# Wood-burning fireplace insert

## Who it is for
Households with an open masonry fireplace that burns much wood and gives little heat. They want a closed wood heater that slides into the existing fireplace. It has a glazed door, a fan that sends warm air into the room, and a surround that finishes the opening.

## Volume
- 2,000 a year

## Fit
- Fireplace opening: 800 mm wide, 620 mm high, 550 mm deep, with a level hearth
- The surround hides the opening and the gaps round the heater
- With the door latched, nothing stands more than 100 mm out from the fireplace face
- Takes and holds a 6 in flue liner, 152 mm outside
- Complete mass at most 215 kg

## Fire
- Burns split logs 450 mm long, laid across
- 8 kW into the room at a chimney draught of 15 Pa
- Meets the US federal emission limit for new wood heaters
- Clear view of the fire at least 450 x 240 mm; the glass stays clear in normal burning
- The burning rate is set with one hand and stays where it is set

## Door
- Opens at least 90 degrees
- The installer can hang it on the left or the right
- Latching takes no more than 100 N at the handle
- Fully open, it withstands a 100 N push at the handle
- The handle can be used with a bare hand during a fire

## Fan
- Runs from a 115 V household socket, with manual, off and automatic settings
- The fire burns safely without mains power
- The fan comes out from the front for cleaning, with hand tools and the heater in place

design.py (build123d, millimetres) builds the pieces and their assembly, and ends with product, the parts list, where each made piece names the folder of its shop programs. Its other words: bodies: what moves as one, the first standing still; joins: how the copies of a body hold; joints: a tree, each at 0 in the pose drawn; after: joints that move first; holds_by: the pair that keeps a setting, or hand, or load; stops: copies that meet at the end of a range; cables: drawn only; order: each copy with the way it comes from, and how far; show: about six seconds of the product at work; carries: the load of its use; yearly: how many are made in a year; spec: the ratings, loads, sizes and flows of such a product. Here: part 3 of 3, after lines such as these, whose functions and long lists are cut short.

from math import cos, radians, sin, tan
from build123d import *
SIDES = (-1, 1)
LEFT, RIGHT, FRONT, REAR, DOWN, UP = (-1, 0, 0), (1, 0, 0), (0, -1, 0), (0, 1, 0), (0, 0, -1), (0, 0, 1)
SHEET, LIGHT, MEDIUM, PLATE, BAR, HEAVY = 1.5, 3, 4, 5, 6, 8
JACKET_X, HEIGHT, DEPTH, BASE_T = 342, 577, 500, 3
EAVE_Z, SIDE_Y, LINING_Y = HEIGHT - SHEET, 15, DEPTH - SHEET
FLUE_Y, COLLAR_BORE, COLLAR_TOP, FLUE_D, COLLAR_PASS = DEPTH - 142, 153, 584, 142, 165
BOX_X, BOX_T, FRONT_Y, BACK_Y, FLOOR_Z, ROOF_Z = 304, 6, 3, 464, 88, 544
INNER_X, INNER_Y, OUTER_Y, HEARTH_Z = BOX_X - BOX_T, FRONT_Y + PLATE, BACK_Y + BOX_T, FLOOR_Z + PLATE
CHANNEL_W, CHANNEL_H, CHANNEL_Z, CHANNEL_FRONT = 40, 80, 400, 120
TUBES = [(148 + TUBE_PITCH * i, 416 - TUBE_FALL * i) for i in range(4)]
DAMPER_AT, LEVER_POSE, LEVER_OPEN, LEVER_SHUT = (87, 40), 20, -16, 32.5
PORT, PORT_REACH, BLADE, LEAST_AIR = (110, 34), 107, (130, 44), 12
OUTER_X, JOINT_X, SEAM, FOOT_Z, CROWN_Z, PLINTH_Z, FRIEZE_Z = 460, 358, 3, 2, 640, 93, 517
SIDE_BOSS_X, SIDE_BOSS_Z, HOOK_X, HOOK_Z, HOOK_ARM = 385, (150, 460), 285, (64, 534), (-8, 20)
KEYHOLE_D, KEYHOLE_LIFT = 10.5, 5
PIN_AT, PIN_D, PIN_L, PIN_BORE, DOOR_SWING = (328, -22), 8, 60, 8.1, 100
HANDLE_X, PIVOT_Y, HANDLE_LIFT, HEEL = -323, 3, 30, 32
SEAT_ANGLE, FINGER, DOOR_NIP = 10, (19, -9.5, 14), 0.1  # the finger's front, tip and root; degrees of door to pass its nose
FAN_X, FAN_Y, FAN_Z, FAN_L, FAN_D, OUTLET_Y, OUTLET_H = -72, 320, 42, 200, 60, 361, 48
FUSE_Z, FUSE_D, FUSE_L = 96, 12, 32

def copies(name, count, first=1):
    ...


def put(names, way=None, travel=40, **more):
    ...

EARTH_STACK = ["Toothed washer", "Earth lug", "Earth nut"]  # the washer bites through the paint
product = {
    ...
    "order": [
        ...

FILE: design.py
        {"group": "door", "steps": [
            put("Door-1"),
            {"group": "pane", "steps": [put("Glass-1"), put("Glass tape-1", in_place="wound")]},
            put("@pane", REAR), put("Glass frame-1", REAR), put("Glass frame-2", REAR),
            put(copies("Glass clip", 10), REAR), put(copies("Clip screw", 10), REAR),
            *[{"group": f"hinge {n}", "steps": [put(f"Hinge plate-{n}"), put(f"Hinge arm-{n}", RIGHT)]} for n in (1, 2)],
            put(["@hinge 1"], REAR), put(["@hinge 2"], REAR), put(copies("Hinge washer", 2), REAR, 130),
            # The pins slide in from the hollow stile, and come out that way when the open door is to be taken off
            *[put(f"Hinge pin-{n}", path=[(0, 0, -s * (PIN_L - 15)), (0, 130, 0)]) for n, s in enumerate(SIDES, 1)], put(copies("Pin screw", 2), REAR, 130),
            put("Latch spacer-1", REAR), put("Latch spacer-2", REAR), put("Latch guide-1", REAR), put(copies("Guide bolt", 2), REAR),
            put("Handle lever-1", FRONT, 120), put("Handle washer-1", REAR, 80), put("Handle pivot-1", LEFT), put("Pivot nut-1", RIGHT, 12),
            put("Latch roller-1", REAR), put("Roller pin-1", RIGHT), put("Roller nut-1", LEFT), put("Door rope-1", REAR),
            put("Grip-1", FRONT), put(copies("Grip screw", 2), LEFT), put(copies("Grip cap", 2), LEFT)]},

        put("@door", FRONT, 150), put(copies("Slot washer", 6), RIGHT, 60), put(copies("Hinge screw", 6), RIGHT, 60),
        put(copies("Blanking screw", 6), LEFT, 60), put(copies("Blanking screw", 9, 7), RIGHT, 60),
        put("Catch spacer-1", LEFT, 60), put("Catch-1", path=[(0, -3, 0), (0, 0, 40), (-60, 0, 0)]), put(copies("Catch screw", 3), LEFT, 60),
        put("Access panel-1", LEFT), put(copies("Panel screw", 4), LEFT), put("Access panel-2", RIGHT), put(copies("Panel screw", 8, 5), RIGHT),
        put("Jacket top-1", UP), put(copies("Top screw", 4) + copies("Liner bracket", 3), UP), put(copies("Liner screw", 3), UP),
        put(copies("Surround screw", 8), FRONT),  # left loose until the faceplates hang on them
        {"group": "left", "steps": [
            put("Left faceplate-1"), put("Side bracket-1", REAR), put(copies("Bracket screw", 2), REAR),
            {"group": "switch", "steps": [
                put("Switch bracket-1"), put([*copies("Block stud", 2), "Earth stud-3"], REAR), *[put(f"{name}-3", FRONT) for name in EARTH_STACK],
                put("Terminal block-1", FRONT), put(copies("Block nut", 2), FRONT), put("Snap bushing-1", LEFT), put("Snap bushing-2", RIGHT),
                put("Fuse holder-1", LEFT), put("Fuse nut-1", path=[(FUSE_L + 2, 0, 0), (0, -30, 0)]),
                put(["Rocker switch-1", "Rocker-1"], LEFT), put("Switch boot-1", path=[(18, 0, 0), (0, -30, 0)])]},
            put("@switch", REAR), put(copies("Switch screw", 2), REAR)]},
        {"group": "right", "steps": [put("Right faceplate-1"), put("Side bracket-2", REAR), put(copies("Bracket screw", 4, 3), REAR)]},
        *[put(side, path=[(0, 0, KEYHOLE_LIFT - HOOK_ARM[0]), (0, -150, 0)]) for side in ("@left", "@right")],
        {"group": "top", "steps": [put("Top faceplate-1"), put(copies("Hanger", 4, 3), REAR), put(copies("Bracket screw", 12, 9), REAR)]},
        put("@top", path=[(0, 0, KEYHOLE_LIFT), (0, -150, 0)]),
        {"group": "bottom", "steps": [
            put("Bottom faceplate-1"), put(copies("Hanger", 2), REAR), put(copies("Bracket screw", 8, 5), REAR),
            put("Badge-1", FRONT), put("Badge washer-1", REAR), put("Badge screw-1", REAR)]},
        put("@bottom", path=[(0, 0, KEYHOLE_LIFT), (0, -10, 0), (8, 0, -KEYHOLE_LIFT), (0, -140, 0)]),  # off its screws, then over the knob
    ],
    "show": [
        {"move": {"air": LEVER_OPEN - LEVER_POSE}, "seconds": 0.7},
        {"move": {"door": -DOOR_NIP}, "seconds": 0.1},
        {"move": {"handle": -HANDLE_LIFT}, "seconds": 0.5},
        {"move": {"door": 90}, "seconds": 1.4},
        {"move": {"door": -DOOR_NIP}, "seconds": 1.4},
        {"move": {"handle": 0}, "seconds": 0.5},
        {"move": {"door": 0}, "seconds": 0.1},
        {"move": {"air": 0, "switch": 25}, "seconds": 0.7},
        {"move": {"fan": 1440}, "seconds": 0.8, "steady": True},
    ],
    "carries": [{"on": ["Floor brick-2", "Floor brick-5", "Long middle brick-1"], "newtons": 150}],
    "spec": {
        "size": [2 * OUTER_X, 586, CROWN_Z], "grams": 194000, "volts": 115, "watts": 30,
        "hot": {"Baffle-1": 800, "Long middle brick-1": 600},
        "loads": [{"joint": "handle", "newtons": 100}, {"joint": "door", "newtons": 100}],
        "flows": [
            {"of": "air", "bar": 0, "in": [DAMPER_AT[0] - PORT_REACH, DAMPER_AT[1], HEARTH_Z + 5], "out": [0, FLUE_Y, HEIGHT - 10],
             "open": {"air": LEVER_OPEN - LEVER_POSE}, "bore": 20},
            {"of": "air", "bar": 0, "in": [0, BACK_Y - CHANNEL_W / 2, HEARTH_Z + 10], "out": [0, *TUBES[0]], "bore": 15},
            {"of": "air", "bar": 0, "in": [FAN_X, OUTLET_Y + 20, OUTLET_H / 2], "out": [0, 30, (ROOF_Z + HEAVY + EAVE_Z) / 2], "bore": 15},
        ],
    },
}
